We build geared axes for a large packaging-machine maker and settle prices with it every year. We need a synchronous servo motor for those gearboxes, fed by the customer's existing drives.

1. Volume is 6,000 a year. This is a middle-priced product: cost counts at every price talk, but not at the expense of failures on the line.
2. It gives 13 Nm continuously at standstill, 33 Nm peak, a top speed of 2,500 rpm, and 2.2 kW at 2,000 rpm on a 750 V link.
3. The drives have a DC link of 540 to 750 V. Insulation is rated for 600 V AC. The drive needs a winding temperature signal and trips at 150 °C.
4. The mounting is IEC 60072 FF165: spigot 130 j6, and four M10 screws on a 165 mm circle, put in from the motor's side. The shaft end is plain, 32 k6 x 58 mm, for a clamping hub.
5. The shaft end carries 1,500 N sideways at mid-length. Bearings last 20,000 h under that load at top speed.
6. Motors stand in rows at 160 mm pitch with their cables to the rear. Allow 300 mm behind the mounting face and 150 mm above the shaft's centre. Mass is at most 14 kg.
7. Position survives a power cut. The drive reads 2,048 sine periods a turn and 4,096 turns, at 12 V. A failed position sensor is changed without disturbing shaft or winding.
8. Our cables have M40 x 1.5 power and M23 x 1 signal plugs. The fitter chooses each cable's direction over at least 200°.
9. The motor works in still air up to 40 °C, without a fan. The casing is IP65, with gearbox oil against the shaft.
10. The maker winds and assembles electric motors. It has one stamping line free and no skilled hand winders.

---

**What the brief fixes**

The side load acts 29 mm in front of the mounting face. With bearing centres at 23 and 165 mm behind that face, the front bearing carries 1,500 × (142 + 52)/142 = 2,050 N and the rear one 550 N.

The M10 screws enter from behind, so the casing's corners must stay open. The 160 mm pitch keeps the body close to the flange, which I make 140 mm square. Without a fan, nearly all heat leaves through the casing's skin and the flange.

**Winding without hands, and a casing round it**

The stator has 18 teeth with one coil each, and the rotor has 12 poles. The stack is 90 mm long with an 80 mm bore.

| Choice | Option | Result at these sizes |
|---|---|---|
| Stator | One-piece teeth and ring, wound by nozzle | Finished coils stand about 1.1 mm apart. A nozzle for 0.75 mm wire cannot pass. Rejected. |
| Stator | 18 separate teeth | Winds easily, but the bore is built from 18 loose pieces round a rotor with 0.7 mm running clearance. Rejected. |
| Stator | Star of teeth joined at the bore, separate outer ring | Wound bobbins push on from outside and the bore stays one piece. Chosen. |
| Casing | Cast barrel | 1° of draft over 158 mm is 2.8 mm a side to bore away. Rejected. |
| Casing | Extruded length between two cast shields | Constant section, no draft, bolt ways included. Chosen. |

The star has a price. Its 0.6 mm bridges short-circuit flux until they saturate: 0.6 mm × 2 T = 1.2 T·mm each, against about 16 T·mm from a pole.

All three laminations come from one strip and one die. The 72 mm rotor disc falls out of the star's bore, and the star out of the yoke, so one press line is enough.

**Torque and voltage**

Magnet shells 2.95 mm thick face a 1.0 mm gap, which counts as 1.1 mm with the glue and the magnets' own permeability: 1.23 T × 2.95/(2.95 + 1.1) = 0.9 T. Peak torque asks 33/(2π × 0.04² × 0.09) = 36 kPa of shear at the bore, and 13 Nm asks 14 kPa.

Each coil has 48 turns, with six coils in series for a phase. I estimate 212 V per 1,000 rpm and 3.5 Nm/A, to be tested. At 2,000 rpm that is 424 V, under the 750/√2 = 530 V that the drive can give. At 2,500 rpm it is 530 V, so the drive must weaken the field. I estimate that 13 Nm holds to 1,600 rpm on 540 V and to 2,250 rpm on 750 V.

Cogging repeats every 10°. Three rings of magnets, each turned 3.33° from the next, spread it over one period.

**Heat at standstill**

13 Nm asks 13/3.5 = 3.7 A, and about a tenth more with warm magnets. At 4.1 A and 2.4 Ω a phase, copper loss is 3 × 4.1² × 2.4 = 121 W cold, or about 178 W at 140 °C. The casing has about 0.13 m² of skin. At 12 W/m²K and 80 K above the air it sheds 125 W, and the machine's flange must take the rest. Epoxy cast round the coil ends and into the slots leads heat to the housing.

In 40 °C air that skin is at 120 °C and burns at a touch. A hot-surface sign, 50 mm a side, is glued on top of the housing; in a row only 160 − 140 = 20 mm stay open between motors, too little to read it on a flank. The sign alone keeps no hand away, so protection against touch is still missed: before release, the machine needs a fixed open-mesh guard over the motors. Its mesh, its fixings and its distance from the skin and the turning sockets have to be worked out with the machine's maker. The mesh slows the air, so 13 Nm has to be tested behind it.

**Keeping the stator fast in hot aluminium**

The yoke is 120.2 mm across in a 120 mm seat. From 20 to 140 °C, aluminium outgrows steel by 11.5e-6 × 120 × 120 = 0.17 mm, so the nominal 0.2 mm still grips. At the loosest limits, 0.11 mm, it lets go near 100 °C. A key on the yoke then carries the torque: 33 Nm/0.06 m = 550 N.

The shields are clamped to the housing by four M6 tie bolts at 6 Nm, about 5 kN each. Friction holds 4 × 5,000 × 0.15 × 0.071 = 213 Nm, against 33 Nm.

**Shaft, bearings and seal**

The rotor sits directly on the output shaft. A 6208 in front locates it. A 6205 at the rear floats under a wave spring, so heat moves the encoder end and leaves the hub in place.

Front bearing life is (32,500/2,050)³ = 3,985 million turns, or 26,600 h at 2,500 rpm. At the shaft's weakest front section, 31.4 mm across, bending is 14 MPa. Tripled for the relief's notch it is 42 MPa, against about 200 MPa that C45 bears in reversed bending: met.

The lip seal faces the gearbox's oil. It lies 1.5 mm behind the shaft's shoulder, clear of a hub that is drawn home.

**Pieces**

| Piece | Material | Process | What it asks of the shape |
|---|---|---|---|
| Housing | 6063-T6 | extruded, sawn, bored | one section throughout |
| Shields, rear cover | A380 | die-cast, turned | draft, cored thick spots |
| Laminations, 3 × 180 | M400-50A | stamped | pieces nest in one strip |
| Bobbins, 18 | PPS-GF40 | moulded | slides form the winding room |
| Separators, 18 | PET between aramid papers | die-cut | flat strips |
| Connection board | FR4 | etched, four layers | ring with a hole for each terminal |
| Shaft | C45 | turned, track hardened, ground | reliefs at ground shoulders |
| Rotor end plates, 2 | A380 | die-cast, bored | one casting for both ends |
| Bearing cap | S355 | stamped | flat ring |
| Tie bolts, 4 | 23MnB4 | headed, thread rolled | shank at pitch diameter |
| Socket gaskets, 2 | FKM | die-cut | flat rings |

Magnets, bearings, seals, encoder, both sockets and the hot-surface sign are bought. A magnet pulls outward with 0.0109 kg × 0.0372 m × 262² = 28 N at top speed. Glue holds it, and a glass bandage backs the glue.

**Cables and turning sockets**

Both sockets stand on a pad on top of the rear shield and turn through 240°. The board joins all 36 coil terminals, so nobody splices coils by hand. Three phase leads and the sensor pair run from keyed plugs on it, through a window in the shield, to the power socket. The earth lead ends on a bare boss of the shield, and the earth pin makes contact first. One screened lead joins the encoder to the signal socket.

**Assembly and service**

1. Push wound bobbins onto the star, slide the warmed yoke over, add separators, sensor and board, and test the winding.
2. Shrink the housing, at 160 °C, over the stator and pot it.
3. Build the rotor, with its bearings, into the front shield and guide it in from the front.
4. Fit the rear shield and tie bolts, then the seal and encoder.
5. Connect the sockets, close the cover, and glue on the rating plate and the hot-surface sign.

The encoder lies behind four M4 cover screws. It comes out without touching the bearings, and the commutation offset is stored afresh afterwards. The potted winding cannot be repaired.

**Check against the brief**

| Need | Verdict |
|---|---|
| 6,000 a year, one stamping line, no hand winding | Met for laminations and coils: 6,000 × 180 = 1.08 million strokes, 90 h at 200 a minute; the stamped bearing cap needs a die and press time of its own |
| Middle price | Not costed; pieces and bought units have to be priced before release |
| 13 Nm continuous | To be tested; depends on a flange that takes 178 − 125 = 53 W, and more in a row, where the flanks face hot neighbours. Question to the buyer: can the gearbox take it? |
| 33 Nm peak | To be tested; the teeth already run near 1.8 T from the magnets alone, so first work out the torque at 16.4 A, and widen the teeth if it falls short |
| 2,500 rpm | To be tested, with field weakening; 13 Nm is not available there. The weakening current on 540 V, which gives 382 V, has to be worked out |
| 2.2 kW at 2,000 rpm | To be tested; by estimate the voltage suffices, but iron loss at 200 Hz must still be reckoned on top of 116 W in the copper |
| 600 V insulation, trip at 150 °C | Sensor fitted; both to be tested |
| FF165 and shaft end | Met: spigot 130 +0.014/−0.011, shaft end 32 +0.015/+0.002 x 58; the holes are drilled to 12 mm, as IEC 60072 has them, and give an M10 screw 1 mm of play a side, where 11 mm would give half of that. This leaves (17 − 12)/2 = 2.5 mm of boss beside the cored pockets |
| 1,500 N, 20,000 h | Bearing fatigue life met, 26,600 h; grease life at the bearings' heat to be worked out, seal life to be tested |
| 160 mm pitch | Met, 140 mm with sockets rearward; turned sideways, the power socket reaches 90 mm from the centre line |
| 300 mm behind, 150 mm above | Met by the motor alone, 272 and 132 mm, without the cables' plugs; the 28 mm left behind it is too short for an M40 plug. Question to the buyer before release: may plug and cable reach past 300 mm? |
| 14 kg | Met on either figure: 11.7 kg as rated, about 12.6 kg as I add up the pieces; to be weighed |
| Position kept, sensor replaceable | Met in function, with a bought optical multiturn absolute encoder: 2,048 periods, 4,096 turns, 12 V. Its heat is open: such encoders commonly bear 115 °C, and the skin reaches 120 °C. Work out the seat's temperature; if too hot, insulate the seat or choose a hotter-rated type |
| Cable directions, 200° | Met, 240°; for the last part of the swing the other socket must first be turned aside |
| IP65, oil at the shaft | To be tested |

The model lacks the guard.

design.py (build123d, millimetres) builds the pieces and their assembly, and ends with product, the parts list, where each made piece names the folder of its shop programs. Its other words: bodies: what moves as one, the first standing still; joins: how the copies of a body hold; joints: a tree, each at 0 in the pose drawn; stops: copies that meet at the end of a range; cables: drawn only; order: each copy with the way it comes from, and how far; show: about six seconds of the product at work; stands: false if it is held, hung or bolted down; mounted: what a wall, door or bench holds; yearly: how many are made in a year; spec: the ratings, loads, sizes and flows of such a product; drives: what moves each axis; tolerances: datums, sizes and fits that matter, by piece. Part 1 of 3:

FILE: design.py
"""Synchronous servo motor, 140 mm flange: 13 Nm, 2,500 rpm, multiturn encoder, two swivelling sockets."""
import functools
import math

from build123d import *


# The shaft lies along x, with the mounting face at x = 0. Round pieces have z along the shaft and y upward.

# ---------------------------------------------------------------- casing
FRAME = 140
AXIS_Z = FRAME / 2
PANEL, VALLEY_R, EDGE_R = 92, 10, 1
GROOVE_W, GROOVE_DEPTH, GROOVES_AT = 3, 2, (30, 36, 42)
HOUSING_L = 158
CHAMBER_FROM, CHAMBER_TO, CHAMBER_TOP, CHAMBER_INNER_R, CHAMBER_R = 20, 43.5, 65.7, 64.5, 1.5  # 1.2 clear of the tie bolts' threads
PROFILE_BORE = 118
KEY_ANGLE, KEY_W, KEY_TOP, KEY_PLAY, KEY_R = 270, 6, 61, (0.15, 0.4), 0.4  # the yoke's key in an extruded keyway; play a side and on top
REGISTER_D, REGISTER_L, REGISTER_PLAY = 124, 8, 0.04
REGISTER_BORE_L = REGISTER_L + 1
CASE_RING, CASE_CORD, CASE_GROOVE_D, CASE_GROOVE_W, CASE_GROOVE_AT = 120, 2, 120.9, 2.8, 2.4
TIE_X, TIE_Y, TIE_L, TIE_HOLE = 61.5, 35.5, 175, 6.6
TIE_SHANK, TIE_THREAD_L, TIE_HEAD, TIE_KEY = 5.35, 18, (10, 6), (5, 3.3)  # head as ISO 4762 M6
TIE_SPOTS = [(sx * TIE_X, sy * TIE_Y) for sx in (-1, 1) for sy in (1, -1)]
DOWEL_D, DOWEL_L, DOWEL_IN, DOWEL_Y, DOWEL_HOLE = 3, 10, 6, 66.5, 3.3
LEAD_IN = 0.5
CHAMFER, CASE_RAMP, COVER_RAMP = (LEAD_IN, LEAD_IN), (0.7, 2), (0.55, 1.5)  # outward, along; 20 degree ramps where an O-ring enters
STATOR_RAMP = (1.5, 4)  # leads the stack from the register into its seat
STOCK = 0.5  # on the faces of castings that are machined
DRAFT, CORE_DRAFT, POCKET_DRAFT, LONG_DRAFT = 1, 2, 3, 0.7
WEB = 4.5

# Front shield: IEC 60072 flange FF165, spigot 130 j6, four holes for M10
FLANGE_T, FLANGE_R, FRONT_T = 15, 12, 17
SPIGOT_D, SPIGOT_H, SPIGOT_BORE = 130, 3.5, 125
SPIGOT_BAND = (-0.011, 0.014)  # j6
MOUNT_PCD, MOUNT_HOLE, MOUNT_CORE = 165, 12, 9.6
DISH_DEPTH, SEAL_BOSS_D, RING_BORE = 6, 62, 116
DISH_CONE, DISH_RIM_DEPTH, FRONT_RIBS = (36, 45), 12.5, 8  # between these radii the web falls away as a cone, which keeps hub and rim thin
FACE_POCKET, FACE_POCKET_DEPTH, MOUNT_BOSS_D, TIE_BOSS_D = (46, 66.5), 10.5, 17, 12  # the corners are cored from the mounting face, between these sizes
SEAL_D, SEAL_W, SEAL_LIP_BORE = 52, 7, 46
SEAL_FACE = -1.5  # boss and seal lie behind the shaft's shoulder, clear of a hub that is drawn home
SEAL_FLOOR = SEAL_FACE - SEAL_W
FRONT_BEARING, FRONT_BEARING_AT = (40, 80, 18), -14  # 6208
FRONT_BEARING_END, CAP_NIP = FRONT_BEARING_AT - FRONT_BEARING[2], 0.15  # the ring stands proud of its seat, so the cap clamps even the narrowest
FRONT_HUB_END = FRONT_BEARING_END + CAP_NIP
FRONT_HUB_D, FRONT_SHOULDER_D, RIB_T, FRONT_RIB_END, POCKET_DEPTH = 90, 72, 3, -21, 12
TOP_POCKET, SIDE_POCKET, TIE_CORE = (15, CHAMBER_TO, 66.7), (15, 29, 66.7), 4.6  # pockets in the joint face: from, to, outer face; cored leads for the drill
CAP_D, CAP_BORE, CAP_T, CAP_PCD, CAP_BOSS_D, M4_CLEAR = 110, 70, 3, 94, 8.4, 4.5

# Rear shield, measured from its joint with the housing
REAR_X = -FRONT_T - HOUSING_L
FOOT_T, FOOT_LUG_T, FOOT_LUG_FROM = 4, 7, 28
BARREL_D, BARREL_L, BARREL_BORE, BARREL_CORE_DRAFT = 100.6, 57, 94.2, 1.3
EAR_PCD, EAR_D, EAR_BLEND = 112, 8.4, 2  # slim at the end, so that with their draft the ears still cast sound at the foot
EAR_CORE_R, EAR_CORE_D, EAR_CORE_L, EAR_CORES = 52.5, 6, 18, (225, 315)  # the lower ears are cored from the joint face
FINS, FIN_R = ((13, 1.8, 62, 25.5), (0, 5.5, 64, 30), (-13, 3.5, 62, 30)), 0.9  # height, mean thickness, reach, end
PAD_W, PAD_END, PAD_R, PAD_FROM = 78, 46, 2.5, 25
# Pockets that core the pad's roof round its screws: from, to, outer face, depth; then their inner radius
PAD_POCKETS, PAD_POCKET_R = ((-36.8, -3.5, 66.8, 11), (3.5, 12, 66.8, 6.5), (7, 28.5, 66.8, 9.5), (31.5, 36.8, 58.5, 15)), 63.5  # in the joint face
PAD_REAR_POCKETS, PAD_REAR_POCKET_R = ((-36, -13, 66.5, 6.5), (29, 36, 57.5, 7)), 60  # in the rear face
PAD_CORE_D, PAD_CORE_L = 3.2, 7.5  # cored leads for the power socket's screws
CHANNEL_X, CHANNEL_W, CHANNEL_FROM, CHANNEL_DEPTH = -5.6, 9.2, 12.5, 10.5  # cores the pad between the sockets and drains to the rear
WINDOW_W, WINDOW_R, WINDOW_END, WINDOW_CORNER, SHUT_OFF = 72, (41, 57), 42, 3, 3.5  # its sides lean where the die halves shut on each other
REAR_BEARING, SPRING_GAP = (25, 52, 15), 2.4  # 6205
REAR_HUB_D, REAR_HUB_L, REAR_HOLE_D, REAR_RIB_H, REAR_RIBS = 61, 19, 40, 6, (30, 150, 210, 270, 330)
SEAT_D, SEAT_OUTER_D, SEAT_END, SEAT_L = 65, 73, 32, 12  # encoder seat 65 H7
EARTH_R, EARTH_ANGLE, EARTH_TOP, EARTH_BOSS_W = 41.5, 15, 26, 8

# Rear cover
COVER_X = REAR_X - BARREL_L
COVER_DEPTH, COVER_T, COVER_EDGE_R, EAR_T = 17, 2.5, 2.5, 3
COVER_SEAT_D, COVER_LIP_L, COVER_BORE = 95, 6, 89.6
COVER_RING, COVER_CORD, COVER_GROOVE_D, COVER_GROOVE_W, COVER_GROOVE_AT = 92, 1.5, 92.7, 2.1, 1.8
PRY_W, PRY_H, PRY_ANGLES = 10, 1.5, (63, 243)  # notches for a screwdriver in the rim, outside the seal
PLATE_L, PLATE_W, PLATE_T, PLATE_R = 70, 36, 0.25, 2  # rating plate
SIGN_SIDE = 50  # hot-surface sign, on the flat between the top panel's grooves

# Tapped holes: thread, pitch, depth of the thread, depth of the drill
TIE_TAP, CAP_TAP, EAR_TAP, EARTH_TAP = (6, 1, 12, 14), (4, 0.7, 10.5, 12), (4, 0.7, 10.5, 12), (4, 0.7, 8.5, 10)
CENTRE_TAP, ENCODER_TAP = (10, 1.5, 22, 28), (5, 0.8, 24, 27)
DRILL_POINT = 140

# ---------------------------------------------------------------- stator: 18 tooth coils in star
STACK_L, STACK_FRONT = 90, -52
STACK_MID, STACK_REAR = STACK_FRONT - STACK_L / 2, STACK_FRONT - STACK_L
LAM_T = 0.5
LAMS = round(STACK_L / LAM_T)
SLOTS, STATOR_D, STATOR_BORE = 18, 120, 80
SHRINK_FIT = 0.2
YOKE_BAND = (-0.055, 0.055)  # under and over, on the rim
SLOT_PITCH = 360 / SLOTS
TOOTH_W, SHOE_AT, YOKE_AT, TOOTH_END, TOOTH_FIT = 7, 41.5, 54.5, 56, 0.02
OPENING_W, BRIDGE, LAM_R = 2.5, 0.6, 0.3
FILM_T, FILM_AT, FILM_W, FILM_R, FILM_PLAY = 0.35, 41.2, 14, 0.5, 0.02  # the separator reaches from the slot's opening to the yoke
BOBBIN_AT, BOBBIN_L, BOBBIN_WALL, BOBBIN_DRAFT, BOBBIN_FILLET = SHOE_AT, 12.7, 1.05, 0.6, 0.5  # flange and resin put 1.1 of solid insulation between wire and iron
BOBBIN_PLAY, BOBBIN_END_PLAY = 0.1, 0.4  # a side; the stack is made to height within half a sheet
BOBBIN_TUBE, BOBBIN_TUBE_R, BOBBIN_H, BOBBIN_FLANGES = (9.2, 93.2), 1.5, 105, (13.9, 18.2)
COIL_BUILD = (2.3, 4.2)  # at the inner and the outer flange: layers of 12, 12, 12, 8 and 4 turns, 0.83 over the enamel, with 0.3 left for their bow
TERMINAL_D, TERMINAL_L, TERMINAL_IN, TERMINAL_AT, TERMINAL_BOSS, REST_W = 1, 9, 3, (54.6, 3.2), (2.8, 4), 2.4
RING_OUTER, RING_INNER, RING_T, RING_LEVEL = 115, 82.6, 1.6, 10.5  # the connection board; levels count from the stack's rear face
TERMINAL_FIT, TERMINAL_HOLE, SENSOR_HOLE = 0.01, 1.3, 3  # the pin's knurl, which holds it, is drawn plain
POTTING_PLAY, POTTING_BORE, FRONT_POTTING_L, REAR_POTTING_L = 0.02, 80.6, 10, 15
GATE_STUB = 0.15  # what is left of the gate on a bobbin's flange
WIRE_D, LEAD_D, SENSOR_LEAD_D, SIGNAL_D = 0.75, 2.2, 1, 4
FIRST_COIL = 50
SENSOR_D, SENSOR_L, SENSOR_R, SENSOR_LEVEL, SENSOR_ANGLE = 2.6, 6, 50, 5.6, 100
# Headers on the board, under the power socket: radius, angle, the plug's section, poles, their pitch and hole
WINDING_HEADER = dict(r=46.8, angle=66, plug=(6, 16.5), poles=3, pitch=5.7, hole=1.8)
SENSOR_HEADER = dict(r=45.5, angle=SENSOR_ANGLE, plug=(3.6, 6), poles=2, pitch=2.5)
TAIL_ROOM, SENSOR_ROOM = (50.5, 56.1, 9.4, 3.4), (43.5, 53.4, 4.6, 4)  # in the resin: from, to, width, level
HEADER_H, HEADER_WALL, HEADER_DEPTH, HEADER_PLUG_L, HEADER_PIN = 20, 1, 9, 17, (1.2, 3)

# ---------------------------------------------------------------- rotor: 12 poles
POLES, CORE_D, CORE_BORE, CORE_FIT = 12, 72, 38, 0.03  # 140 MPa at the bore; the fit centres the sheets, and their key makes the torque safe
CORE_KEY_W, CORE_KEY_H, CORE_KEY_PLAY, CORE_KEY_ANGLE = 6, 1.7, (0.03, 0.3), 45  # play a side and underneath
END_PLATE_FIT = 0.05
END_PLATE_BORE = CORE_BORE + CORE_FIT - END_PLATE_FIT
CORE_BAND, END_PLATE_BAND = (-0.05, 0.02), (-0.02, 0.005)  # under and over, on the bores: tight on the shaft at both limits
CORE_HOLES, CORE_HOLE_D, CORE_HOLE_PCD, CORE_HOLE_ANGLE = 6, 8, 55, 15
MAGNET_T, MAGNET_L, MAGNET_ARC, MAGNET_RINGS, GLUE_GAP = 2.95, 29, 26, 3, 0.05
ROTOR_D = CORE_D + 2 * (GLUE_GAP + MAGNET_T)
ROW_PLAY = 0.4  # at each end of a magnet row, so that the end plates seat on the core
ROW_SHIFT = STACK_L - MAGNET_RINGS * MAGNET_L - 2 * ROW_PLAY
SKEW = 360 / math.lcm(SLOTS, POLES) / MAGNET_RINGS
END_PLATE_T, END_LUG_ARC, END_TROUGH, BANDAGE_T, BANDAGE_L = 5, 22, (25, 34, 2), 0.3, 96
END_STUD_D = CORE_HOLE_D - 0.2

# Shaft end 32 k6 x 58 without keyway; centre hole DIN 332 M10; socket for an encoder taper 9.25, 1:10
SHAFT_D, SHAFT_L, SHAFT_CHAMFER, K_FIT = 32, 58, 1, 0.012
K_BAND = (-0.01, 0.003)  # under and over: shaft end and bearing seats stay within k6
COLLAR_D, SPACER_D, TAIL_D, TAIL_X = 48, 31, 22, -191
TRACK_D, TRACK_HARD = 39.9, (-0.5, -9.5)  # the seal's track, within DIN 3760's 40 h11, hardened; the bearing passes over it without touching
REAR_BEARING_X = REAR_X + SPRING_GAP
RELIEF_W, RELIEF_DEPTH, SEAL_RAMP = 2, 0.3, (0.7, 2)
CLIP_T, CLIP_GROOVE_D, CLIP_GROOVE_W = 1.75, 37.5, 1.85  # DIN 471 40 x 1.75
TAPER_D, TAPER, TAPER_DEPTH, CENTRE_MOUTH, TAIL_MOUTH = 9.25, 0.1, 13, 14, 10.4

# ---------------------------------------------------------------- encoder, measured from the shaft's tail
ENCODER_D, ENCODER_BORE, ENCODER_HUB_D = 56, 52, 14
ENCODER_FRONT, ENCODER_FLOOR, ENCODER_DISC, ENCODER_BOARD, ENCODER_BACK = -4, -16, -22, -33, -44
ENCODER_RING, ENCODER_SCREW_AT, ENCODER_SCREW_L, BOARD_T = (-6, -15), -28, 50, 1.6
EXPANDING_T = 0.8
COUPLING_T, COUPLING_BORE, COUPLING_SLOTS, COUPLING_ROOM = 0.3, 40, (24.5, 28.5), 1.5
PLUG_R, PLUG_ANGLE, PLUG, PLUG_H = 16, 128, (5, 13), 11

# ---------------------------------------------------------------- sockets, measured from the pad at each swivel's axis
GASKET_T, GASKET_GAP, PILOT_L, SWIVEL_PLAY, SNAP_WIRE = 1.5, 1.2, 5, 0.05, 1
SNAP_AT, SNAP_RAMP, SNAP_GRIP = -2, (0.7, 1.5), 0.1  # the ramp on the spigot spreads the ring into the base's groove; free, it is 0.1 a side closer than its own groove
PLASTIC_FIT = 0.02  # a side, where pins, inserts, the plug and the cap are pressed home
SLEEVE_FIT = 0.02  # a side, where each threaded sleeve is pressed into its barrel
SWIVEL_INWARD, SWIVEL_RANGE, STOP_ARC = 30, 240, 16
POWER = dict(at=(-201, 19), flange=40, flange_top=5.8, screws=32, screw=4, clear=M4_CLEAR, tap=(4, 0.7, 8, 9.5), top=20, axis=40.5,
             hole=29, gasket=(35.6, 29.6), recess=37, spigot=24, bore=16, ring=23, cord=2, ring_at=12, turns=-1)  # M40 x 1.5 power socket
SIGNAL = dict(at=(-200, -24.5), flange=28, flange_top=3.8, screws=22.6, screw=3, clear=3.4, tap=(3, 0.5, 7.5, 9), top=7, axis=24,
              hole=21, gasket=(25.4, 21.4), recess=26.6, spigot=16, bore=12, ring=15.5, cord=1.5, ring_at=2.5, turns=1)  # M23 x 1 signal socket
# Rows of the power head: x, radius of its round underside, half width of its flat top
POWER_ROWS = [(-34, 19.4, 11.5), (-25, 18.9, 11.7), (-16, 18.3, 12.6), (-8, 17.6, 15), (0, 17, 17)]
# Rows of the signal elbow: x, half width, bottom, top, upper and lower corner radius
SIGNAL_ROWS = [(-24, 12.8, 11.2, 36.8, 12.7, 12.7), (-17, 13, 8, 37.8, 8, 8), (-10, 13, 7.5, 38.6, 4, 4),
               (-3, 13, 7.4, 39.2, 2.5, 2), (5, 13, 7.4, 39.5, 2, 1.5), (14, 13, 7.4, 39.5, 2, 1.5)]
POWER_TOP, POWER_HEAD_R, POWER_LUG, POWER_LUG_R, POWER_NECK_D = 60.2, POWER_ROWS[-1][1], (20.3, 12), (1.5, 3), 32  # the lug's reach and width; its corner and its blend
POWER_BARREL = [(-26, 19.5), (-44, 19.5), (-49, 20.2), (-52.5, 21.3), (-56, 20.3)]  # x, radius
POWER_SHOULDER = 20  # the angle at which the barrel rises to the flat top
POWER_WAY_D, POWER_BELLY_R, APRON_GAP = 17, 15.5, 0.3
POWER_JOINT_Z, POWER_JOINT_TILT = 35, 14  # the lug's underside runs on as the joint between head and elbow
POWER_LID_SCREWS, POWER_LID_SCREW_L, POWER_POCKETS, POWER_BOSS_D = [(-28.5, 15.5, 45), (-28.5, -15.5, 45), (13.7, 0, 57)], 25, (11, 6.2), 9
LID_RING, LID_CORD, LID_RING_AT, LID_GROOVE = 25, 1.5, -3, (2.1, 1.15)  # the O-ring in that joint; its groove's width and depth
LID_GASKET_W, LID_GASKET_T, LID_RECESS = 2, 0.75, 0.6  # the moulded gasket under the signal socket's lid
POWER_MOUTH = dict(d=40, bore=35, seat=36.5, start=-46, shoulder=-56, end=-71, insert=(-48, -58), key=(3, 1.5))
POWER_PIN_D, CONTROL_PIN_D, POWER_PIN_X, EARTH_PIN_X = 3.6, 2, (-44, -67), (-44, -69.5)  # earth makes first and breaks last
POWER_PIN_ROOM = (-40, -31)  # the mouth's bore runs on behind the bare pins, then narrows as a cone to the leads' way
POWER_PIN_SPOTS, EARTH_SPOT = [(-9, -2), (0, -9), (9, -2)], (0, 1.5)  # U, V, W
CONTROL_PIN_SPOTS = [(-2.2, 11.5), (2.2, 11.5), (-7, 9.5), (7, 9.5)]  # sensor pair, unused brake pair: over 8 from the phases
SIGNAL_NECK, SIGNAL_HEAD_R, SIGNAL_CHEEK, SIGNAL_WAY_D = (22, 9), 12.9, 7.5, 17
SIGNAL_SEAM = [(-7, 0), (-7, 28), (-3, 33), (30, 33)]
SIGNAL_LID_SCREWS = [(3, 9.5, 36), (3, -9.5, 36)]
SIGNAL_LID_DENTS = (8.6, 10.8, 1.2, 22, (-30, 0, 30))  # inner and outer radius, depth, arc, directions
SIGNAL_MOUTH = dict(d=23, bore=19, seat=21, start=-19, shoulder=-24, end=-44, insert=(-26, -34), key=(2, 1))
SIGNAL_PINS, SIGNAL_PIN_COUNT, SIGNAL_PIN_X = (1, 6), 10, (-24, -41)  # diameter, radius of their circle
DUST_CAP_D, DUST_CAP_RIM, DUST_CAP_X = 25.4, (27.2, 3), (-24.5, -46.5)

BELOW, ABOVE = (Align.CENTER, Align.CENTER, Align.MAX), (Align.CENTER, Align.CENTER, Align.MIN)


# ================================================================ shared features
def lean(height, degrees):
    return height * math.tan(math.radians(degrees))


def polar(radius, degrees):
    return radius * math.cos(math.radians(degrees)), radius * math.sin(math.radians(degrees))


def turned(x, y, degrees):
    c, s = polar(1, degrees)
    return x * c - y * s, x * s + y * c


def outline(points, plane=Plane.XY):
    """A face through (u, v) or (u, v, corner radius)."""
    with BuildSketch() as sketch:
        Polygon(*[p[:2] for p in points], align=None)
        for radius in {p[2] for p in points if len(p) > 2}:
            corners = [Vector(p[:2]) for p in points if p[2:] == (radius,)]
            fillet([v for v in sketch.vertices() if any((Vector(v) - c).length < 1e-6 for c in corners)], radius)
    return plane * sketch.sketch


def half_section(points):
    """A face through (radius, z), to be revolved about z."""
    return outline(points, Plane.XZ)


def sector(inner, outer, start, end):
    with BuildSketch() as sketch:
        with BuildLine():
            ends = [CenterArc((0, 0), r, start, end - start) for r in (inner, outer)]
            Line(ends[0] @ 0, ends[1] @ 0)
            Line(ends[0] @ 1, ends[1] @ 1)
        make_face()
    return sketch.sketch


def drill_tip(d):
    return lean(d / 2, 90 - DRILL_POINT / 2)


def bored(steps):
    """A blind hole down from z = 0: (diameter, depth) steps that end in the drill's point."""
    points, top = [(0, 0)], 0
    for d, depth in steps:
        points += [(d / 2, -top), (d / 2, -depth)]
        top = depth
    with BuildPart() as hole:
        revolve(half_section(points + [(0, -top - drill_tip(d))]), Axis.Z)
    return hole.part


def tapped(thread, pitch, thread_depth, drill_depth):
    return bored([(thread, thread_depth), (thread - pitch, drill_depth)])


DOWEL_SEAT = [(DOWEL_D, DOWEL_IN + 0.5), (DOWEL_D - 0.2, DOWEL_IN + 1.5)]


def recessed_square():
    """The casing's section: four panels, with the corners recessed for the mounting screws."""
    half, edge = FRAME / 2, PANEL / 2
    corner = [(half, edge, EDGE_R), (edge, edge, VALLEY_R), (edge, half, EDGE_R)]
    return [(*turned(x, y, 90 * k), r) for k in range(4) for x, y, r in corner]


def chambers(turns, start=CHAMBER_FROM, end=CHAMBER_TO, top=CHAMBER_TOP):
    """The hollows on both sides of a panel, for the panels turned by these angles."""
    with BuildSketch() as pair:
        with Locations(*[(side * (start + end) / 2, top) for side in (1, -1)]):
            Rectangle(end - start, top / 2, align=(Align.CENTER, Align.MAX))
        Circle(CHAMBER_INNER_R, mode=Mode.SUBTRACT)
        fillet(pair.vertices(), CHAMBER_R)
    with BuildSketch() as sketch:
        for turn in turns:
            add(pair.sketch, rotation=turn)
    return sketch.sketch


def eared_circle(grow=0.0):
    """The section of barrel and cover, with four ears for the cover screws."""
    with BuildSketch() as sketch:
        Circle(BARREL_D / 2 + grow)
        with PolarLocations(EAR_PCD / 2 - EAR_D / 2, 4, 45):
            SlotCenterToCenter(EAR_D, EAR_D + 2 * grow)
        fillet([v for v in sketch.vertices() if abs(Vector(v).length - BARREL_D / 2 - grow) < 1e-4 and abs(v.Y) > EAR_D], EAR_BLEND)
    return sketch.sketch


def spigot_cut(way, reach=90):
    """What the lathe takes from a shield's joint face (z = 0) and its spigot, which points along way."""
    r, root, end = (REGISTER_D - REGISTER_PLAY) / 2, CASE_GROOVE_D / 2, REGISTER_L
    points = [(reach, 0), (r, 0), (r, CASE_GROOVE_AT), (root, CASE_GROOVE_AT), (root, CASE_GROOVE_AT + CASE_GROOVE_W), (r, CASE_GROOVE_AT + CASE_GROOVE_W),
              (r, end - LEAD_IN), (r - LEAD_IN, end), (RING_BORE / 2 - 1, end), (RING_BORE / 2 - 1, end + 1), (reach, end + 1)]
    return half_section([(u, way * v) for u, v in points])


def seat_cut(d, mouth, floor, ramp=CHAMFER):
    """A bored seat from z = mouth to z = floor, with its lead-in."""
    way, (out, along) = 1 if mouth > floor else -1, ramp
    return half_section([(0, floor), (d / 2, floor), (d / 2, mouth - way * along), (d / 2 + out + out / along, mouth + way), (0, mouth + way)])


# ================================================================ casing
def keyed_circle(d, play=(0, 0), turn=KEY_ANGLE):
    """A circle with the stator's key on its rim, or with the keyway."""
    with BuildSketch() as sketch:
        Circle(d / 2)
        with PolarLocations(0, 1, turn):
            RectangleRounded(KEY_TOP + play[1], KEY_W + 2 * play[0], KEY_R, align=(Align.MIN, Align.CENTER))
        fillet([v for v in sketch.vertices() if abs(Vector(v).length - d / 2) < 1e-4 and (Vector(v) - Vector(polar(d / 2, turn))).length < KEY_W], KEY_R)
    return sketch.sketch


def housing_section():
    with BuildSketch() as sketch:
        add(outline(recessed_square()))
        for place in PolarLocations(FRAME / 2, 4).locations:
            with Locations(*[place * Pos(0, side * at) for at in GROOVES_AT for side in (1, -1)]):
                RectangleRounded(2 * GROOVE_DEPTH, GROOVE_W, EDGE_R, mode=Mode.SUBTRACT)
        add(keyed_circle(PROFILE_BORE, KEY_PLAY), mode=Mode.SUBTRACT)
        add(chambers((0, 90, 180, 270)), mode=Mode.SUBTRACT)
    return sketch.sketch


STATOR_SEAT = STACK_FRONT - REAR_X  # the stator's shoulder, from the housing's rear end


def make_housing():
    with BuildPart() as housing:
        extrude(housing_section(), HOUSING_L, dir=(0, 0, 1))
        revolve(seat_cut(STATOR_D, REGISTER_BORE_L, STATOR_SEAT, STATOR_RAMP), Axis.Z, mode=Mode.SUBTRACT)
        revolve(seat_cut(REGISTER_D, 0, REGISTER_BORE_L, CASE_RAMP), Axis.Z, mode=Mode.SUBTRACT)
        revolve(seat_cut(REGISTER_D, HOUSING_L, HOUSING_L - REGISTER_BORE_L, CASE_RAMP), Axis.Z, mode=Mode.SUBTRACT)
        with Locations(Pos(0, DOWEL_Y, HOUSING_L), Pos(0, DOWEL_Y, 0) * Rot(180, 0, 0)):
            add(bored([(DOWEL_HOLE, DOWEL_IN)]), mode=Mode.SUBTRACT)
    return housing.part


@functools.cache
def face_pockets():
    """The hollows in the mounting face, between the spigot and the bosses of mounting screws and tie bolts."""
    near, far = FACE_POCKET
    with BuildPart() as pockets:
        with BuildSketch(Plane.XY.offset(STOCK)) as sketch:
            with Locations((near, TIE_Y)):
                Rectangle(far - near, far - TIE_Y, align=Align.MIN)
            Circle(far, mode=Mode.SUBTRACT)
            with Locations((TIE_X, TIE_Y)):
                Circle(TIE_BOSS_D / 2, mode=Mode.SUBTRACT)
            with Locations(tuple(at - MOUNT_BOSS_D / 2 for at in polar(MOUNT_PCD / 2, 45))):
                RectangleRounded(2 * MOUNT_BOSS_D, 2 * MOUNT_BOSS_D, MOUNT_BOSS_D / 2, align=Align.MIN, mode=Mode.SUBTRACT)
            fillet(sketch.vertices(), CHAMBER_R)
        extrude(amount=-FACE_POCKET_DEPTH - STOCK, taper=POCKET_DRAFT)
        mirror(about=Plane.XZ)
        mirror(about=Plane.YZ)
    return pockets.part


@functools.cache
def front_shield_casting():
    back, floor, rim_floor, hub_end = -FRONT_T - STOCK, -DISH_DEPTH - WEB, -DISH_RIM_DEPTH - WEB, FRONT_HUB_END - STOCK
    spigot, ring, seat = SPIGOT_D / 2 + STOCK, REGISTER_D / 2 + STOCK, FRONT_BEARING[1] / 2 - 0.3
    top, ring_end, shoulder = SPIGOT_H + STOCK, back - REGISTER_L, FRONT_BEARING_AT - STOCK
    with BuildPart() as casting:
        with BuildSketch(Plane.XY.offset(STOCK)):
            RectangleRounded(FRAME, FRAME, FLANGE_R)
        extrude(amount=-FLANGE_T - STOCK, taper=DRAFT)
        fillet(casting.edges().group_by(Axis.Z)[0], EDGE_R)
        extrude(outline(recessed_square(), Plane.XY.offset(STOCK)), STOCK - back, dir=(0, 0, -1), taper=DRAFT)
        # spigot, register ring and bearing hub
        revolve(half_section([(0, top), (spigot, top), (spigot + lean(top, CORE_DRAFT), 0), (ring + lean(REGISTER_L, DRAFT), back + 1), (ring, ring_end),
                              (FRONT_HUB_D / 2 + 1, ring_end), (FRONT_HUB_D / 2 + 1, hub_end), (0, hub_end)]), Axis.Z)
        # dish in front, pocket behind, and the stepped core through the middle
        revolve(half_section([(0, top), (0, SEAL_FACE), (SEAL_BOSS_D / 2, SEAL_FACE, 1), (SEAL_BOSS_D / 2 + lean(DISH_DEPTH, 4), -DISH_DEPTH, 1.5),
                              (DISH_CONE[0], -DISH_DEPTH, 2), (DISH_CONE[1], -DISH_RIM_DEPTH, 2),
                              (SPIGOT_BORE / 2 - lean(top + DISH_RIM_DEPTH, POCKET_DRAFT), -DISH_RIM_DEPTH, 1.5), (SPIGOT_BORE / 2, top)]), Axis.Z, mode=Mode.SUBTRACT)
        revolve(half_section([(FRONT_HUB_D / 2, hub_end), (FRONT_HUB_D / 2 + lean(rim_floor - hub_end, CORE_DRAFT), rim_floor, 1.5),
                              (RING_BORE / 2 - lean(rim_floor - hub_end, CORE_DRAFT), rim_floor, 1.5), (RING_BORE / 2, hub_end)]), Axis.Z, mode=Mode.SUBTRACT)
        # ribs on both sides of the web, and the bosses for the bearing cap
        for inner, outer, start, end in ((DISH_CONE[0], SPIGOT_BORE / 2, rim_floor + 1, -DISH_DEPTH - 1), (FRONT_HUB_D / 2, RING_BORE / 2, rim_floor + 1, FRONT_RIB_END)):
            with BuildSketch(Plane.XY.offset(start)):
                with PolarLocations((inner + outer) / 2, FRONT_RIBS, 180 / FRONT_RIBS):
                    Rectangle(outer - inner + 2, RIB_T + 0.8)
            extrude(amount=end - start, taper=POCKET_DRAFT)
        with Locations((0, 0, hub_end)), PolarLocations(CAP_PCD / 2, 4):
            Cone(CAP_BOSS_D / 2, CAP_BOSS_D / 2 + lean(rim_floor + 1 - hub_end, CORE_DRAFT), rim_floor + 1 - hub_end, align=ABOVE)
        revolve(half_section([(0, SEAL_FACE), (SEAL_D / 2 - 0.3, SEAL_FACE), (SEAL_D / 2 - 0.7, SEAL_FLOOR + STOCK), (SEAL_LIP_BORE / 2, SEAL_FLOOR + STOCK),
                              (SEAL_LIP_BORE / 2 + 0.2, floor), (FRONT_SHOULDER_D / 2 - 0.3, floor, 1), (FRONT_SHOULDER_D / 2, shoulder),
                              (seat - 0.45, shoulder), (seat, hub_end), (0, hub_end)]), Axis.Z, mode=Mode.SUBTRACT)
        for pockets in (chambers((0, 180), *TOP_POCKET), chambers((90, 270), *SIDE_POCKET)):
            extrude(Plane.XY.offset(back) * pockets, POCKET_DEPTH, dir=(0, 0, 1), taper=POCKET_DRAFT, mode=Mode.SUBTRACT)
        add(face_pockets(), mode=Mode.SUBTRACT)
        with Locations(*[(x, y, back) for x, y in TIE_SPOTS]):
            Cone(TIE_CORE / 2, TIE_CORE / 2 - lean(POCKET_DEPTH, POCKET_DRAFT), POCKET_DEPTH, align=ABOVE, mode=Mode.SUBTRACT)
        with Locations((0, 0, STOCK)), PolarLocations(MOUNT_PCD / 2, 4, 45):
            Cone(MOUNT_CORE / 2, MOUNT_CORE / 2 + lean(FLANGE_T + STOCK, CORE_DRAFT), FLANGE_T + STOCK, align=BELOW, mode=Mode.SUBTRACT)
    return casting.part


def make_front_shield():
    spigot, inner = SPIGOT_D / 2, SPIGOT_BORE / 2 - 1
    with BuildPart() as shield:
        add(front_shield_casting())
        revolve(half_section([(FRAME, 0), (spigot, 0), (spigot, SPIGOT_H - LEAD_IN), (spigot - LEAD_IN, SPIGOT_H), (inner, SPIGOT_H), (inner, SPIGOT_H + 1),
                              (FRAME, SPIGOT_H + 1)]), Axis.Z, mode=Mode.SUBTRACT)
        revolve(seat_cut(SEAL_D, SEAL_FACE, SEAL_FLOOR), Axis.Z, mode=Mode.SUBTRACT)
        revolve(Pos(0, 0, -FRONT_T) * spigot_cut(-1), Axis.Z, mode=Mode.SUBTRACT)
        split(bisect_by=Plane.XY.offset(FRONT_HUB_END))
        revolve(seat_cut(FRONT_BEARING[1], FRONT_HUB_END, FRONT_BEARING_AT), Axis.Z, mode=Mode.SUBTRACT)
        with PolarLocations(MOUNT_PCD / 2, 4, 45):
            Hole(MOUNT_HOLE / 2)
        with Locations(*[Pos(x, y, -FRONT_T) * Rot(180, 0, 0) for x, y in TIE_SPOTS]):
            add(tapped(*TIE_TAP), mode=Mode.SUBTRACT)
        with Locations(Pos(0, 0, FRONT_HUB_END) * Rot(180, 0, 0)), PolarLocations(CAP_PCD / 2, 4):
            add(tapped(*CAP_TAP), mode=Mode.SUBTRACT)
        with Locations(Pos(0, DOWEL_Y, -FRONT_T) * Rot(180, 0, 0)):
            add(bored(DOWEL_SEAT), mode=Mode.SUBTRACT)
    return shield.part


def on_pad(socket, dx=0, dy=0):
    """A place on the rear shield's pad, in the shield's frame, z upward."""
    return Pos(socket["at"][1] + dy, FRAME / 2, socket["at"][0] + dx - REAR_X) * Rot(-90, 0, 0)


def screw_spots(socket):
    return [(sx * socket["screws"] / 2, sy * socket["screws"] / 2) for sx in (1, -1) for sy in (1, -1)]


@functools.cache
def barrel_room():
    """The room inside the barrel, round the encoder's seat ring and the earth boss."""
    end, ring = -BARREL_L - STOCK, lean(SEAT_END - FOOT_T, BARREL_CORE_DRAFT)
    with BuildPart() as room:
        revolve(half_section([(0, end), (BARREL_BORE / 2, end), (BARREL_BORE / 2 - lean(-end - FOOT_T, BARREL_CORE_DRAFT), -FOOT_T, 1.5),
                              (SEAT_OUTER_D / 2 + ring, -FOOT_T, 1.5), (SEAT_OUTER_D / 2, -SEAT_END, 1), (SEAT_D / 2 - 0.35, -SEAT_END),
                              (SEAT_D / 2 - 0.35 - ring, -FOOT_T, 1.5), (0, -FOOT_T)]), Axis.Z)
        with BuildSketch(Plane.XY.offset(-EARTH_TOP)):
            with PolarLocations(EARTH_R, 1, EARTH_ANGLE):
                Rectangle((BARREL_BORE - SEAT_OUTER_D) / 2 + 2, EARTH_BOSS_W)
        extrude(amount=EARTH_TOP, taper=-BARREL_CORE_DRAFT, mode=Mode.SUBTRACT)
    return room.part


@functools.cache
def lead_window():
    """The way for the leads: through the web and on under the pad."""
    with BuildPart() as window:
        for depth in (0, WINDOW_END + STOCK):
            with BuildSketch(Plane.XY.offset(STOCK - depth)) as sketch:
                Circle(WINDOW_R[1] - lean(depth, DRAFT))
                Circle(WINDOW_R[0] + lean(depth, DRAFT), mode=Mode.SUBTRACT)
                Rectangle(WINDOW_W - 2 * lean(depth, SHUT_OFF), FRAME, align=(Align.CENTER, Align.MIN), mode=Mode.INTERSECT)
                fillet(sketch.vertices(), WINDOW_CORNER - lean(depth, DRAFT))
        loft(ruled=True)
    return window.part


def roof_pockets(rows, inner, face, way):
    """Hollows that core the pad's roof from its face at z = face, along way."""
    with BuildPart() as pockets:
        for start, end, top, depth in rows:
            with BuildSketch(Plane.XY.offset(face)) as sketch:
                with Locations((start, 0)):
                    Rectangle(end - start, top, align=Align.MIN)
                Circle(inner, mode=Mode.SUBTRACT)
                fillet(sketch.vertices(), CHAMBER_R)
            extrude(amount=way * depth, taper=POCKET_DRAFT)
    return pockets.part


@functools.cache
def joint_pockets():
    """The hollows in the rear shield's joint face: in the pad's roof, and along the lower ears."""
    with BuildPart() as pockets:
        add(roof_pockets(PAD_POCKETS, PAD_POCKET_R, STOCK, -1))
        with Locations(*[(*polar(EAR_CORE_R, angle), STOCK) for angle in EAR_CORES]):
            Cone(EAR_CORE_D / 2 - lean(EAR_CORE_L, POCKET_DRAFT), EAR_CORE_D / 2, EAR_CORE_L, align=BELOW)
    return pockets.part


@functools.cache
def pad_channel():
    with BuildPart() as channel:
        with BuildSketch(Plane.XZ.offset(-FRAME / 2 - STOCK)):
            with Locations((CHANNEL_X, -CHANNEL_FROM)):
                RectangleRounded(CHANNEL_W, PAD_END + PAD_R - CHANNEL_FROM, CHAMBER_R, align=(Align.CENTER, Align.MAX))
        extrude(amount=CHANNEL_DEPTH + STOCK, taper=SHUT_OFF)
    return channel.part


@functools.cache
def socket_holes():
    with BuildPart() as holes:
        for socket in (POWER, SIGNAL):
            with Locations(on_pad(socket) * Pos(0, 0, STOCK)):
                Cone(socket["hole"] / 2 - lean(FRAME / 4, CORE_DRAFT), socket["hole"] / 2, FRAME / 4, align=BELOW)
        Cylinder(WINDOW_R[1] - 4, 2 * BARREL_L, mode=Mode.SUBTRACT)
        with Locations(*[on_pad(POWER, *spot) * Pos(0, 0, STOCK) for spot in screw_spots(POWER)]):
            Cone(PAD_CORE_D / 2 - lean(PAD_CORE_L, POCKET_DRAFT), PAD_CORE_D / 2, PAD_CORE_L, align=BELOW)
    return holes.part


@functools.cache
def rear_shield_casting():
    ring, ring_end, hub_end, seat = REGISTER_D / 2 + STOCK, REGISTER_L + STOCK, REAR_HUB_L + STOCK, REAR_BEARING[1] / 2 - 0.3
    barrel, pad = BARREL_L + STOCK - FOOT_T, PAD_W / 2
    with BuildPart() as casting:
        extrude(outline(recessed_square(), Plane.XY.offset(STOCK)), FOOT_LUG_T + STOCK, dir=(0, 0, -1), taper=DRAFT)
        extrude(outline([(-FOOT_LUG_FROM - 1, -FOOT_LUG_T - 1), (FOOT_LUG_FROM + 1, -FOOT_LUG_T - 1), (FOOT_LUG_FROM - 1, -FOOT_T, 1.5),
                         (1 - FOOT_LUG_FROM, -FOOT_T, 1.5)], Plane.YZ), FRAME, both=True, mode=Mode.SUBTRACT)
        extrude(Plane.XY.offset(-FOOT_T) * eared_circle(lean(barrel, LONG_DRAFT)), barrel, dir=(0, 0, -1), taper=LONG_DRAFT)
        # connector pad, and the three fins on each side
        root = pad + lean(PAD_END, LONG_DRAFT)
        extrude(outline([(-root, STOCK), (-pad, -PAD_END, PAD_R), (pad, -PAD_END, PAD_R), (root, STOCK)], Plane.XZ.offset(-PAD_FROM)),
                FRAME / 2 + STOCK - PAD_FROM, dir=(0, 1, 0))
        for height, thickness, reach, end in FINS:
            with BuildSketch(Plane.XY.offset(-FOOT_T)):
                with Locations((0, height)):
                    RectangleRounded(2 * reach, thickness + lean(end - FOOT_T, DRAFT), FIN_R)
            extrude(amount=FOOT_T - end, taper=DRAFT)
        # register ring, bearing hub and its ribs
        revolve(half_section([(RING_BORE / 2 - lean(REGISTER_L, 3), STOCK), (ring + lean(REGISTER_L, DRAFT), STOCK), (ring, ring_end), (RING_BORE / 2, ring_end)]), Axis.Z)
        revolve(half_section([(0, STOCK), (REAR_HUB_D / 2 + lean(REAR_HUB_L, CORE_DRAFT), STOCK), (REAR_HUB_D / 2, hub_end), (0, hub_end)]), Axis.Z)
        with BuildSketch(Plane.XY.offset(STOCK)):
            with Locations(*[Rot(0, 0, angle) * Pos((REAR_HUB_D + RING_BORE) / 4, 0) for angle in REAR_RIBS]):
                Rectangle((RING_BORE - REAR_HUB_D) / 2 + 2, RIB_T + 0.4)
        extrude(amount=REAR_RIB_H, taper=CORE_DRAFT)
        revolve(half_section([(0, hub_end), (seat, hub_end), (seat - 0.45, STOCK), (REAR_HOLE_D / 2 + 0.3, STOCK), (REAR_HOLE_D / 2, -FOOT_T), (0, -FOOT_T)]),
                Axis.Z, mode=Mode.SUBTRACT)
        for core in (barrel_room(), lead_window(), joint_pockets(), roof_pockets(PAD_REAR_POCKETS, PAD_REAR_POCKET_R, -PAD_END, 1), pad_channel(), socket_holes()):
            add(core, mode=Mode.SUBTRACT)
    return casting.part


def make_rear_shield():
    with BuildPart() as shield:
        add(rear_shield_casting())
        revolve(spigot_cut(1), Axis.Z, mode=Mode.SUBTRACT)
        with Locations((0, 0, -BARREL_L)):
            Box(FRAME + 2, FRAME, BARREL_L + REAR_HUB_L, align=ABOVE, mode=Mode.INTERSECT)
        revolve(seat_cut(REAR_BEARING[1] + 0.02, REAR_HUB_L, 0), Axis.Z, mode=Mode.SUBTRACT)
        revolve(seat_cut(COVER_SEAT_D, -BARREL_L, COVER_LIP_L + 1 - BARREL_L, COVER_RAMP), Axis.Z, mode=Mode.SUBTRACT)
        revolve(seat_cut(SEAT_D, -SEAT_END, SEAT_L - SEAT_END), Axis.Z, mode=Mode.SUBTRACT)
        with Locations(*TIE_SPOTS):
            Hole(TIE_HOLE / 2)
        with Locations((0, DOWEL_Y)):
            add(bored(DOWEL_SEAT), mode=Mode.SUBTRACT)
        with Locations(Pos(0, 0, -BARREL_L) * Rot(180, 0, 0)), PolarLocations(EAR_PCD / 2, 4, 45):
            add(tapped(*EAR_TAP), mode=Mode.SUBTRACT)
        with Locations(Pos(*polar(EARTH_R, EARTH_ANGLE), -EARTH_TOP) * Rot(180, 0, 0)):
            add(tapped(*EARTH_TAP), mode=Mode.SUBTRACT)
        for socket in (POWER, SIGNAL):
            with Locations(*[on_pad(socket, *spot) for spot in screw_spots(socket)]):
                add(tapped(*socket["tap"]), mode=Mode.SUBTRACT)
    return shield.part


@functools.cache
def pry_notches():
    root = COVER_SEAT_D / 2 + STOCK + 0.2
    with BuildPart() as notches:
        with BuildSketch(Plane.XY.offset(STOCK)):
            for angle in PRY_ANGLES:
                arc = math.degrees(PRY_W / BARREL_D)
                add(sector(root, BARREL_D / 2 + 2, angle - arc, angle + arc))
        extrude(amount=-PRY_H - STOCK, taper=3)
    return notches.part


@functools.cache
def rear_cover_casting():
    outer, lip, lip_end = BARREL_D / 2 - 0.1, COVER_SEAT_D / 2 + STOCK, COVER_LIP_L + STOCK
    with BuildPart() as casting:
        extrude(Plane.XY.offset(STOCK) * eared_circle(), EAR_T + STOCK, dir=(0, 0, -1), taper=DRAFT)
        revolve(half_section([(0, lip_end), (lip, lip_end), (lip + lean(COVER_LIP_L, DRAFT), STOCK), (outer, STOCK),
                              (outer - lean(COVER_DEPTH, DRAFT), -COVER_DEPTH, COVER_EDGE_R), (0, -COVER_DEPTH)]), Axis.Z)
        revolve(half_section([(0, lip_end), (COVER_BORE / 2, lip_end), (COVER_BORE / 2 - lean(COVER_DEPTH, CORE_DRAFT), COVER_T - COVER_DEPTH, 1.5),
                              (0, COVER_T - COVER_DEPTH)]), Axis.Z, mode=Mode.SUBTRACT)
        with Locations((0, 0, STOCK)), PolarLocations(EAR_PCD / 2, 4, 45):
            Cone(M4_CLEAR / 2, M4_CLEAR / 2 + lean(EAR_T + STOCK, 3), EAR_T + STOCK, align=BELOW, mode=Mode.SUBTRACT)
        add(pry_notches(), mode=Mode.SUBTRACT)
    return casting.part


def make_rear_cover():
    lip, root, end, inner = (COVER_SEAT_D - REGISTER_PLAY) / 2, COVER_GROOVE_D / 2, COVER_LIP_L, COVER_BORE / 2 - 1
    near, far = COVER_GROOVE_AT, COVER_GROOVE_AT + COVER_GROOVE_W
    with BuildPart() as cover:
        add(rear_cover_casting())
        revolve(half_section([(EAR_PCD, 0), (lip, 0), (lip, near), (root, near), (root, far), (lip, far), (lip, end - LEAD_IN), (lip - LEAD_IN, end),
                              (inner, end), (inner, end + 1), (EAR_PCD, end + 1)]), Axis.Z, mode=Mode.SUBTRACT)
    return cover.part


def make_bearing_cap():
    with BuildPart() as cap:
        Cylinder(CAP_D / 2, CAP_T, align=ABOVE)
        Hole(CAP_BORE / 2)
        with PolarLocations(CAP_PCD / 2, 4):
            Hole(M4_CLEAR / 2)
    return cap.part


def make_warning_sign():
    """A triangle that points to the drive end, so it reads upright from the rear."""
    with BuildPart() as sign:
        extrude(outline([(*polar(SIGN_SIDE / math.sqrt(3), angle), PLATE_R) for angle in (0, 120, 240)]), PLATE_T, dir=(0, 0, 1))
    return sign.part


def make_rating_plate():
    with BuildPart() as plate:
        with BuildSketch():
            RectangleRounded(PLATE_L, PLATE_W, PLATE_R)
        extrude(amount=PLATE_T)
    return plate.part


# ================================================================ stator
def all_round(points):
    """The points of one slot pitch, repeated for every tooth."""
    return [(*turned(x, y, SLOT_PITCH * k), LAM_R) for k in range(SLOTS) for x, y in points]


def star_outline(less=0.0):
    """Teeth that stand on a thin ring: the bridges under the slot openings saturate. less comes off the teeth's flanks and ends."""
    half, tip, turn = TOOTH_W / 2 - less, TOOTH_END + TOOTH_FIT - less, math.radians(SLOT_PITCH / 2)
    shoe, bridge = (SHOE_AT - OPENING_W / 2 * math.sin(turn)) / math.cos(turn), STATOR_BORE / 2 + BRIDGE
    opening = [(shoe, -OPENING_W / 2), (bridge, -OPENING_W / 2), (bridge, OPENING_W / 2), (shoe, OPENING_W / 2)]
    return all_round([(SHOE_AT, -half), (tip, -half), (tip, half), (SHOE_AT, half), *[turned(*p, SLOT_PITCH / 2) for p in opening]])


def yoke_outline():
    """A flat behind each bobbin, with a notch for the tooth."""
    half = TOOTH_W / 2 + TOOTH_FIT
    return all_round([(YOKE_AT, -half), (TOOTH_END, -half), (TOOTH_END, half), (YOKE_AT, half), (YOKE_AT, lean(YOKE_AT, SLOT_PITCH / 2))])


def yoke_blank():
    return keyed_circle(STATOR_D + SHRINK_FIT, turn=KEY_ANGLE - FIRST_COIL)


def make_star_lamination():
    with BuildPart() as lamination:
        extrude(outline(star_outline()), LAM_T, dir=(0, 0, 1))
        Hole(STATOR_BORE / 2)
    return lamination.part


def make_yoke_lamination():
    with BuildPart() as lamination:
        extrude(yoke_blank(), LAM_T, dir=(0, 0, 1))
        extrude(outline(yoke_outline()), LAM_T, dir=(0, 0, 1), mode=Mode.SUBTRACT)
    return lamination.part


BOSS_X = BOBBIN_L - BOBBIN_WALL
TERMINAL_SPOTS = [(TERMINAL_AT[0] - BOBBIN_AT, side * TERMINAL_AT[1]) for side in (1, -1)]  # start, finish
TERMINAL_FLOOR = TERMINAL_IN - BOBBIN_H / 2


def on_tube(point):
    return abs(point.Y) < BOBBIN_TUBE[0] / 2 + 0.01 and abs(point.Z) < BOBBIN_TUBE[1] / 2 + 0.01 and 0.01 < point.X < BOBBIN_L - 0.01


@functools.cache
def bobbin_body():
    """x runs outward along the tooth. At the rear, each flange has a rest for the connection board, and the outer one two bosses for the terminals."""
    with BuildPart() as body:
        with BuildSketch(Plane.YZ):
            RectangleRounded(*BOBBIN_TUBE, BOBBIN_TUBE_R)
        extrude(amount=BOBBIN_L)
        for face, way, width in ((0, 1, BOBBIN_FLANGES[0]), (BOBBIN_L, -1, BOBBIN_FLANGES[1])):
            ridge = face + way * (BOBBIN_WALL + lean(width / 2, BOBBIN_DRAFT))
            for half, front, rear in ((width / 2, BOBBIN_H / 2, BOBBIN_H / 2), (REST_W / 2, 0, STACK_L / 2 + RING_LEVEL)):
                edge = ridge - way * lean(half, BOBBIN_DRAFT)
                extrude(outline([(face, -half), (edge, -half), (ridge, 0), (edge, half), (face, half)], Plane.XY.offset(front)), front + rear, dir=(0, 0, -1))
        fillet([edge for edge in body.edges() if on_tube(edge @ 0.5) and abs((edge % 0.5).X) < 0.5], BOBBIN_FILLET)
        with Locations(*[(BOSS_X, y, -BOBBIN_H / 2) for _, y in TERMINAL_SPOTS]):
            Box(TERMINAL_SPOTS[0][0] - BOSS_X + TERMINAL_BOSS[0] / 2, *TERMINAL_BOSS, align=(Align.MIN, Align.CENTER, Align.MIN))
    return body.part


@functools.cache
def tooth_way():
    with BuildPart() as way:
        with BuildSketch(Plane.YZ):
            RectangleRounded(TOOTH_W + 2 * BOBBIN_PLAY + 2 * lean(BOBBIN_L, BOBBIN_DRAFT), STACK_L + 2 * BOBBIN_END_PLAY + 2 * lean(BOBBIN_L, BOBBIN_DRAFT), BOBBIN_FILLET)
        extrude(amount=BOBBIN_L, taper=BOBBIN_DRAFT)
    return way.part

def make_bobbin():
    with BuildPart() as bobbin:
        add(bobbin_body())
        add(tooth_way(), mode=Mode.SUBTRACT)
        with Locations(*[(x, y, TERMINAL_FLOOR) for x, y in TERMINAL_SPOTS]):
            Cylinder((TERMINAL_D - TERMINAL_FIT) / 2, TERMINAL_IN, align=BELOW, mode=Mode.SUBTRACT)
    return bobbin.part


def make_terminal():
    """The winder wraps the wire's end round it; the wrap is dip-soldered."""
    with BuildPart() as pin:
        Cylinder(TERMINAL_D / 2, TERMINAL_L, align=BELOW)
        chamfer(pin.edges().filter_by(GeomType.CIRCLE), 0.25)
    return pin.part


COIL_SPAN = (BOBBIN_WALL + 0.1, BOBBIN_L - BOBBIN_WALL - 0.1)


@functools.cache
def coil_body():
    with BuildPart() as body:
        for x, build in zip(COIL_SPAN, COIL_BUILD):
            with BuildSketch(Plane.YZ.offset(x)):
                RectangleRounded(BOBBIN_TUBE[0] + 2 * build, BOBBIN_TUBE[1] + 2 * build, BOBBIN_TUBE_R + build)
        loft(ruled=True)
    return body.part


def make_coil():
    with BuildPart() as coil:
        add(coil_body())
        with BuildSketch(Plane.YZ):
            RectangleRounded(*BOBBIN_TUBE, BOBBIN_TUBE_R)
        extrude(amount=BOBBIN_L, mode=Mode.SUBTRACT)
        fillet([edge for edge in coil.edges() if on_tube(edge @ 0.5) and abs((edge % 0.5).X) < 0.5], BOBBIN_FILLET)
    return coil.part


def make_phase_separator():
    """A flat strip in the middle of each slot, between the coils of two phases; x runs outward."""
    with BuildPart() as film:
        with BuildSketch():
            RectangleRounded(FILM_W, BOBBIN_H, FILM_R)
        extrude(amount=FILM_T)
    return film.part


def make_temperature_sensor():
    with BuildPart() as sensor:
        Cylinder(SENSOR_D / 2, SENSOR_L)
        fillet(sensor.edges().filter_by(GeomType.CIRCLE), 0.3)
    return sensor.part


TEETH = [FIRST_COIL + SLOT_PITCH * k for k in range(SLOTS)]
FILM_PLACE = Rot(0, 0, SLOT_PITCH / 2) * Pos(FILM_AT + FILM_W / 2, FILM_T / 2) * Rot(90, 0, 0)
SENSOR_SIDE = -(SENSOR_D / 2 + FILM_T / 2 + FILM_PLAY)


def terminal_spot(tooth, side):
    """side: 1 is a coil's start, -1 its finish."""
    return turned(TERMINAL_AT[0], side * TERMINAL_AT[1], TEETH[tooth % SLOTS])


def pole_offsets(header):
    return [header["pitch"] * (k - (header["poles"] - 1) / 2) for k in range(header["poles"])]


def header_spots(header):
    return [turned(header["r"], offset, header["angle"]) for offset in pole_offsets(header)]


def make_connection_board():
    """Joins the coils' terminals in series and in star; z points rearward. The sensor's leads pass through it and touch no copper."""
    holes = [(TERMINAL_HOLE, [terminal_spot(k, side) for k in range(SLOTS) for side in (1, -1)]), (WINDING_HEADER["hole"], header_spots(WINDING_HEADER)),
             (SENSOR_HOLE, [polar(SENSOR_HEADER["r"], SENSOR_ANGLE)])]
    with BuildPart() as board:
        Cylinder(RING_OUTER / 2, RING_T, align=ABOVE)
        Hole(RING_INNER / 2)
        for d, spots in holes:
            with Locations(*[(x, -y) for x, y in spots]):
                Hole(d / 2)
    return board.part


def keyed_section(size, play=0.0):
    """A plug's section, with the rib that keys it."""
    with BuildSketch() as sketch:
        Rectangle(size[0] + 2 * play, size[1] + 2 * play)
        with Locations((-size[0] / 2, 0)):
            Rectangle(1.6 + 2 * play, 2.4 + 2 * play)
    return sketch.sketch


def make_header(header):  # its contacts and latch are left out
    with BuildPart() as shroud:
        extrude(keyed_section(header["plug"], HEADER_WALL), HEADER_H, dir=(0, 0, 1))
        extrude(Plane.XY.offset(HEADER_H) * keyed_section(header["plug"]), HEADER_DEPTH, dir=(0, 0, -1), mode=Mode.SUBTRACT)
        if "hole" in header:
            with Locations(*[(0, offset) for offset in pole_offsets(header)]):
                Cylinder(HEADER_PIN[0] / 2, HEADER_PIN[1], align=BELOW)
    return shroud.part


def make_header_plug(header):
    with BuildPart() as plug:
        extrude(keyed_section(header["plug"], PLASTIC_FIT), HEADER_PLUG_L, dir=(0, 0, 1))
        chamfer(plug.edges().group_by(Axis.Z)[0], 0.3)
    return plug.part


def potting(bore, length, way):  # one casting under vacuum that also fills the slots and the keyway, drawn as its two ends
    """Resin round the coil ends, out to the housing's wall, which takes their heat; z = 0 is the stack's face."""
    with BuildPart() as cell:
        with Locations((BOBBIN_AT, 0, -way * STACK_L / 2)):
            add(coil_body())
            with Locations((BOBBIN_L / 2, 0, 0)):
                Box(BOBBIN_L, *BOBBIN_TUBE)
        for near, far in ((0, COIL_SPAN[0]), (COIL_SPAN[1], BOBBIN_L)):
            flange = [(x + BOBBIN_AT, side * lean(x + BOBBIN_AT, SLOT_PITCH / 2)) for x, side in ((near, -1), (far, -1), (far, 1), (near, 1))]
            extrude(outline(flange, Plane.XY.offset(-way * STACK_L / 2)), BOBBIN_H / 2 + GATE_STUB, both=True)
        with Locations(Rot(0, 0, SLOT_PITCH / 2) * Pos(FILM_AT + FILM_W / 2, 0, -way * STACK_L / 2)):
            Box(FILM_W + 2 * FILM_PLAY, FILM_T + 2 * FILM_PLAY, BOBBIN_H)
    with BuildPart() as resin:
        with BuildSketch():
            Circle(bore / 2 - POTTING_PLAY)
        extrude(amount=way * length)
        revolve(half_section([(0, 0), (POTTING_BORE / 2, 0), (POTTING_BORE / 2 + lean(length, DRAFT), way * length), (0, way * length)]), Axis.Z, mode=Mode.SUBTRACT)
        with PolarLocations(0, SLOTS, FIRST_COIL):
            add(cell.part, mode=Mode.SUBTRACT)
    return resin.part


def make_front_potting():
    with BuildPart() as resin:
        add(potting(PROFILE_BORE, FRONT_POTTING_L, 1))
    return resin.part


def make_rear_potting():  # the resin encloses terminals, wire ends and sensor; their rooms are drawn as hollows
    top, tips = RING_LEVEL + RING_T, TERMINAL_L - TERMINAL_FLOOR - STACK_L / 2
    board = [(RING_INNER / 2, RING_LEVEL), (RING_OUTER / 2, RING_LEVEL), (RING_OUTER / 2, top), (TERMINAL_AT[0] + 1, top), (TERMINAL_AT[0] + 1, tips),
             (TERMINAL_AT[0] - 1, tips), (TERMINAL_AT[0] - 1, top), (RING_INNER / 2, top)]
    rest_room, pin_room = (BOBBIN_AT, BOBBIN_AT + COIL_SPAN[0], REST_W, 1), (WINDING_HEADER["r"] - 1, WINDING_HEADER["r"] + 1, WINDING_HEADER["plug"][1], top - HEADER_PIN[1])
    teeth = [Rot(0, 0, angle) for angle in TEETH]
    with BuildPart() as resin:
        add(potting(STATOR_D, REAR_POTTING_L, -1))
        revolve(half_section([(r, -level) for r, level in board]), Axis.Z, mode=Mode.SUBTRACT)
        for (near, far, width, level), places in ((TAIL_ROOM, teeth), (rest_room, teeth), (pin_room, [Rot(0, 0, WINDING_HEADER["angle"])]),
                                                  (SENSOR_ROOM, [Rot(0, 0, SENSOR_ANGLE) * Pos(0, SENSOR_SIDE / 2)])):
            with Locations(*[place * Pos((near + far) / 2, 0, -level) for place in places]):
                Box(far - near, width, RING_LEVEL - level, align=BELOW, mode=Mode.SUBTRACT)
        for header in (WINDING_HEADER, SENSOR_HEADER):
            extrude(Rot(0, 0, header["angle"]) * Pos(header["r"], 0, -RING_LEVEL) * keyed_section(header["plug"], HEADER_WALL), HEADER_H, dir=(0, 0, -1), mode=Mode.SUBTRACT)
    return resin.part


# ================================================================ rotor
CORE_SHOULDER, CORE_END = STACK_FRONT + END_PLATE_T, STACK_REAR - END_PLATE_T
REAR_SHOULDER = REAR_BEARING_X + REAR_BEARING[2]
# Ground seats: diameter, free end, shoulder
JOURNALS = [(SHAFT_D + K_FIT, SHAFT_L, 0), (FRONT_BEARING[0] + K_FIT, FRONT_BEARING_AT, FRONT_BEARING_END),
            (CORE_BORE + CORE_FIT, CORE_END, CORE_SHOULDER), (REAR_BEARING[0] + K_FIT, REAR_BEARING_X, REAR_SHOULDER)]
TRACK_END = FRONT_BEARING_AT + CLIP_GROOVE_W
KEYWAY = (CORE_KEY_W + 2 * CORE_KEY_PLAY[0], CORE_BORE / 2 - CORE_KEY_H - CORE_KEY_PLAY[1], STACK_FRONT)  # width, floor, where its round end begins
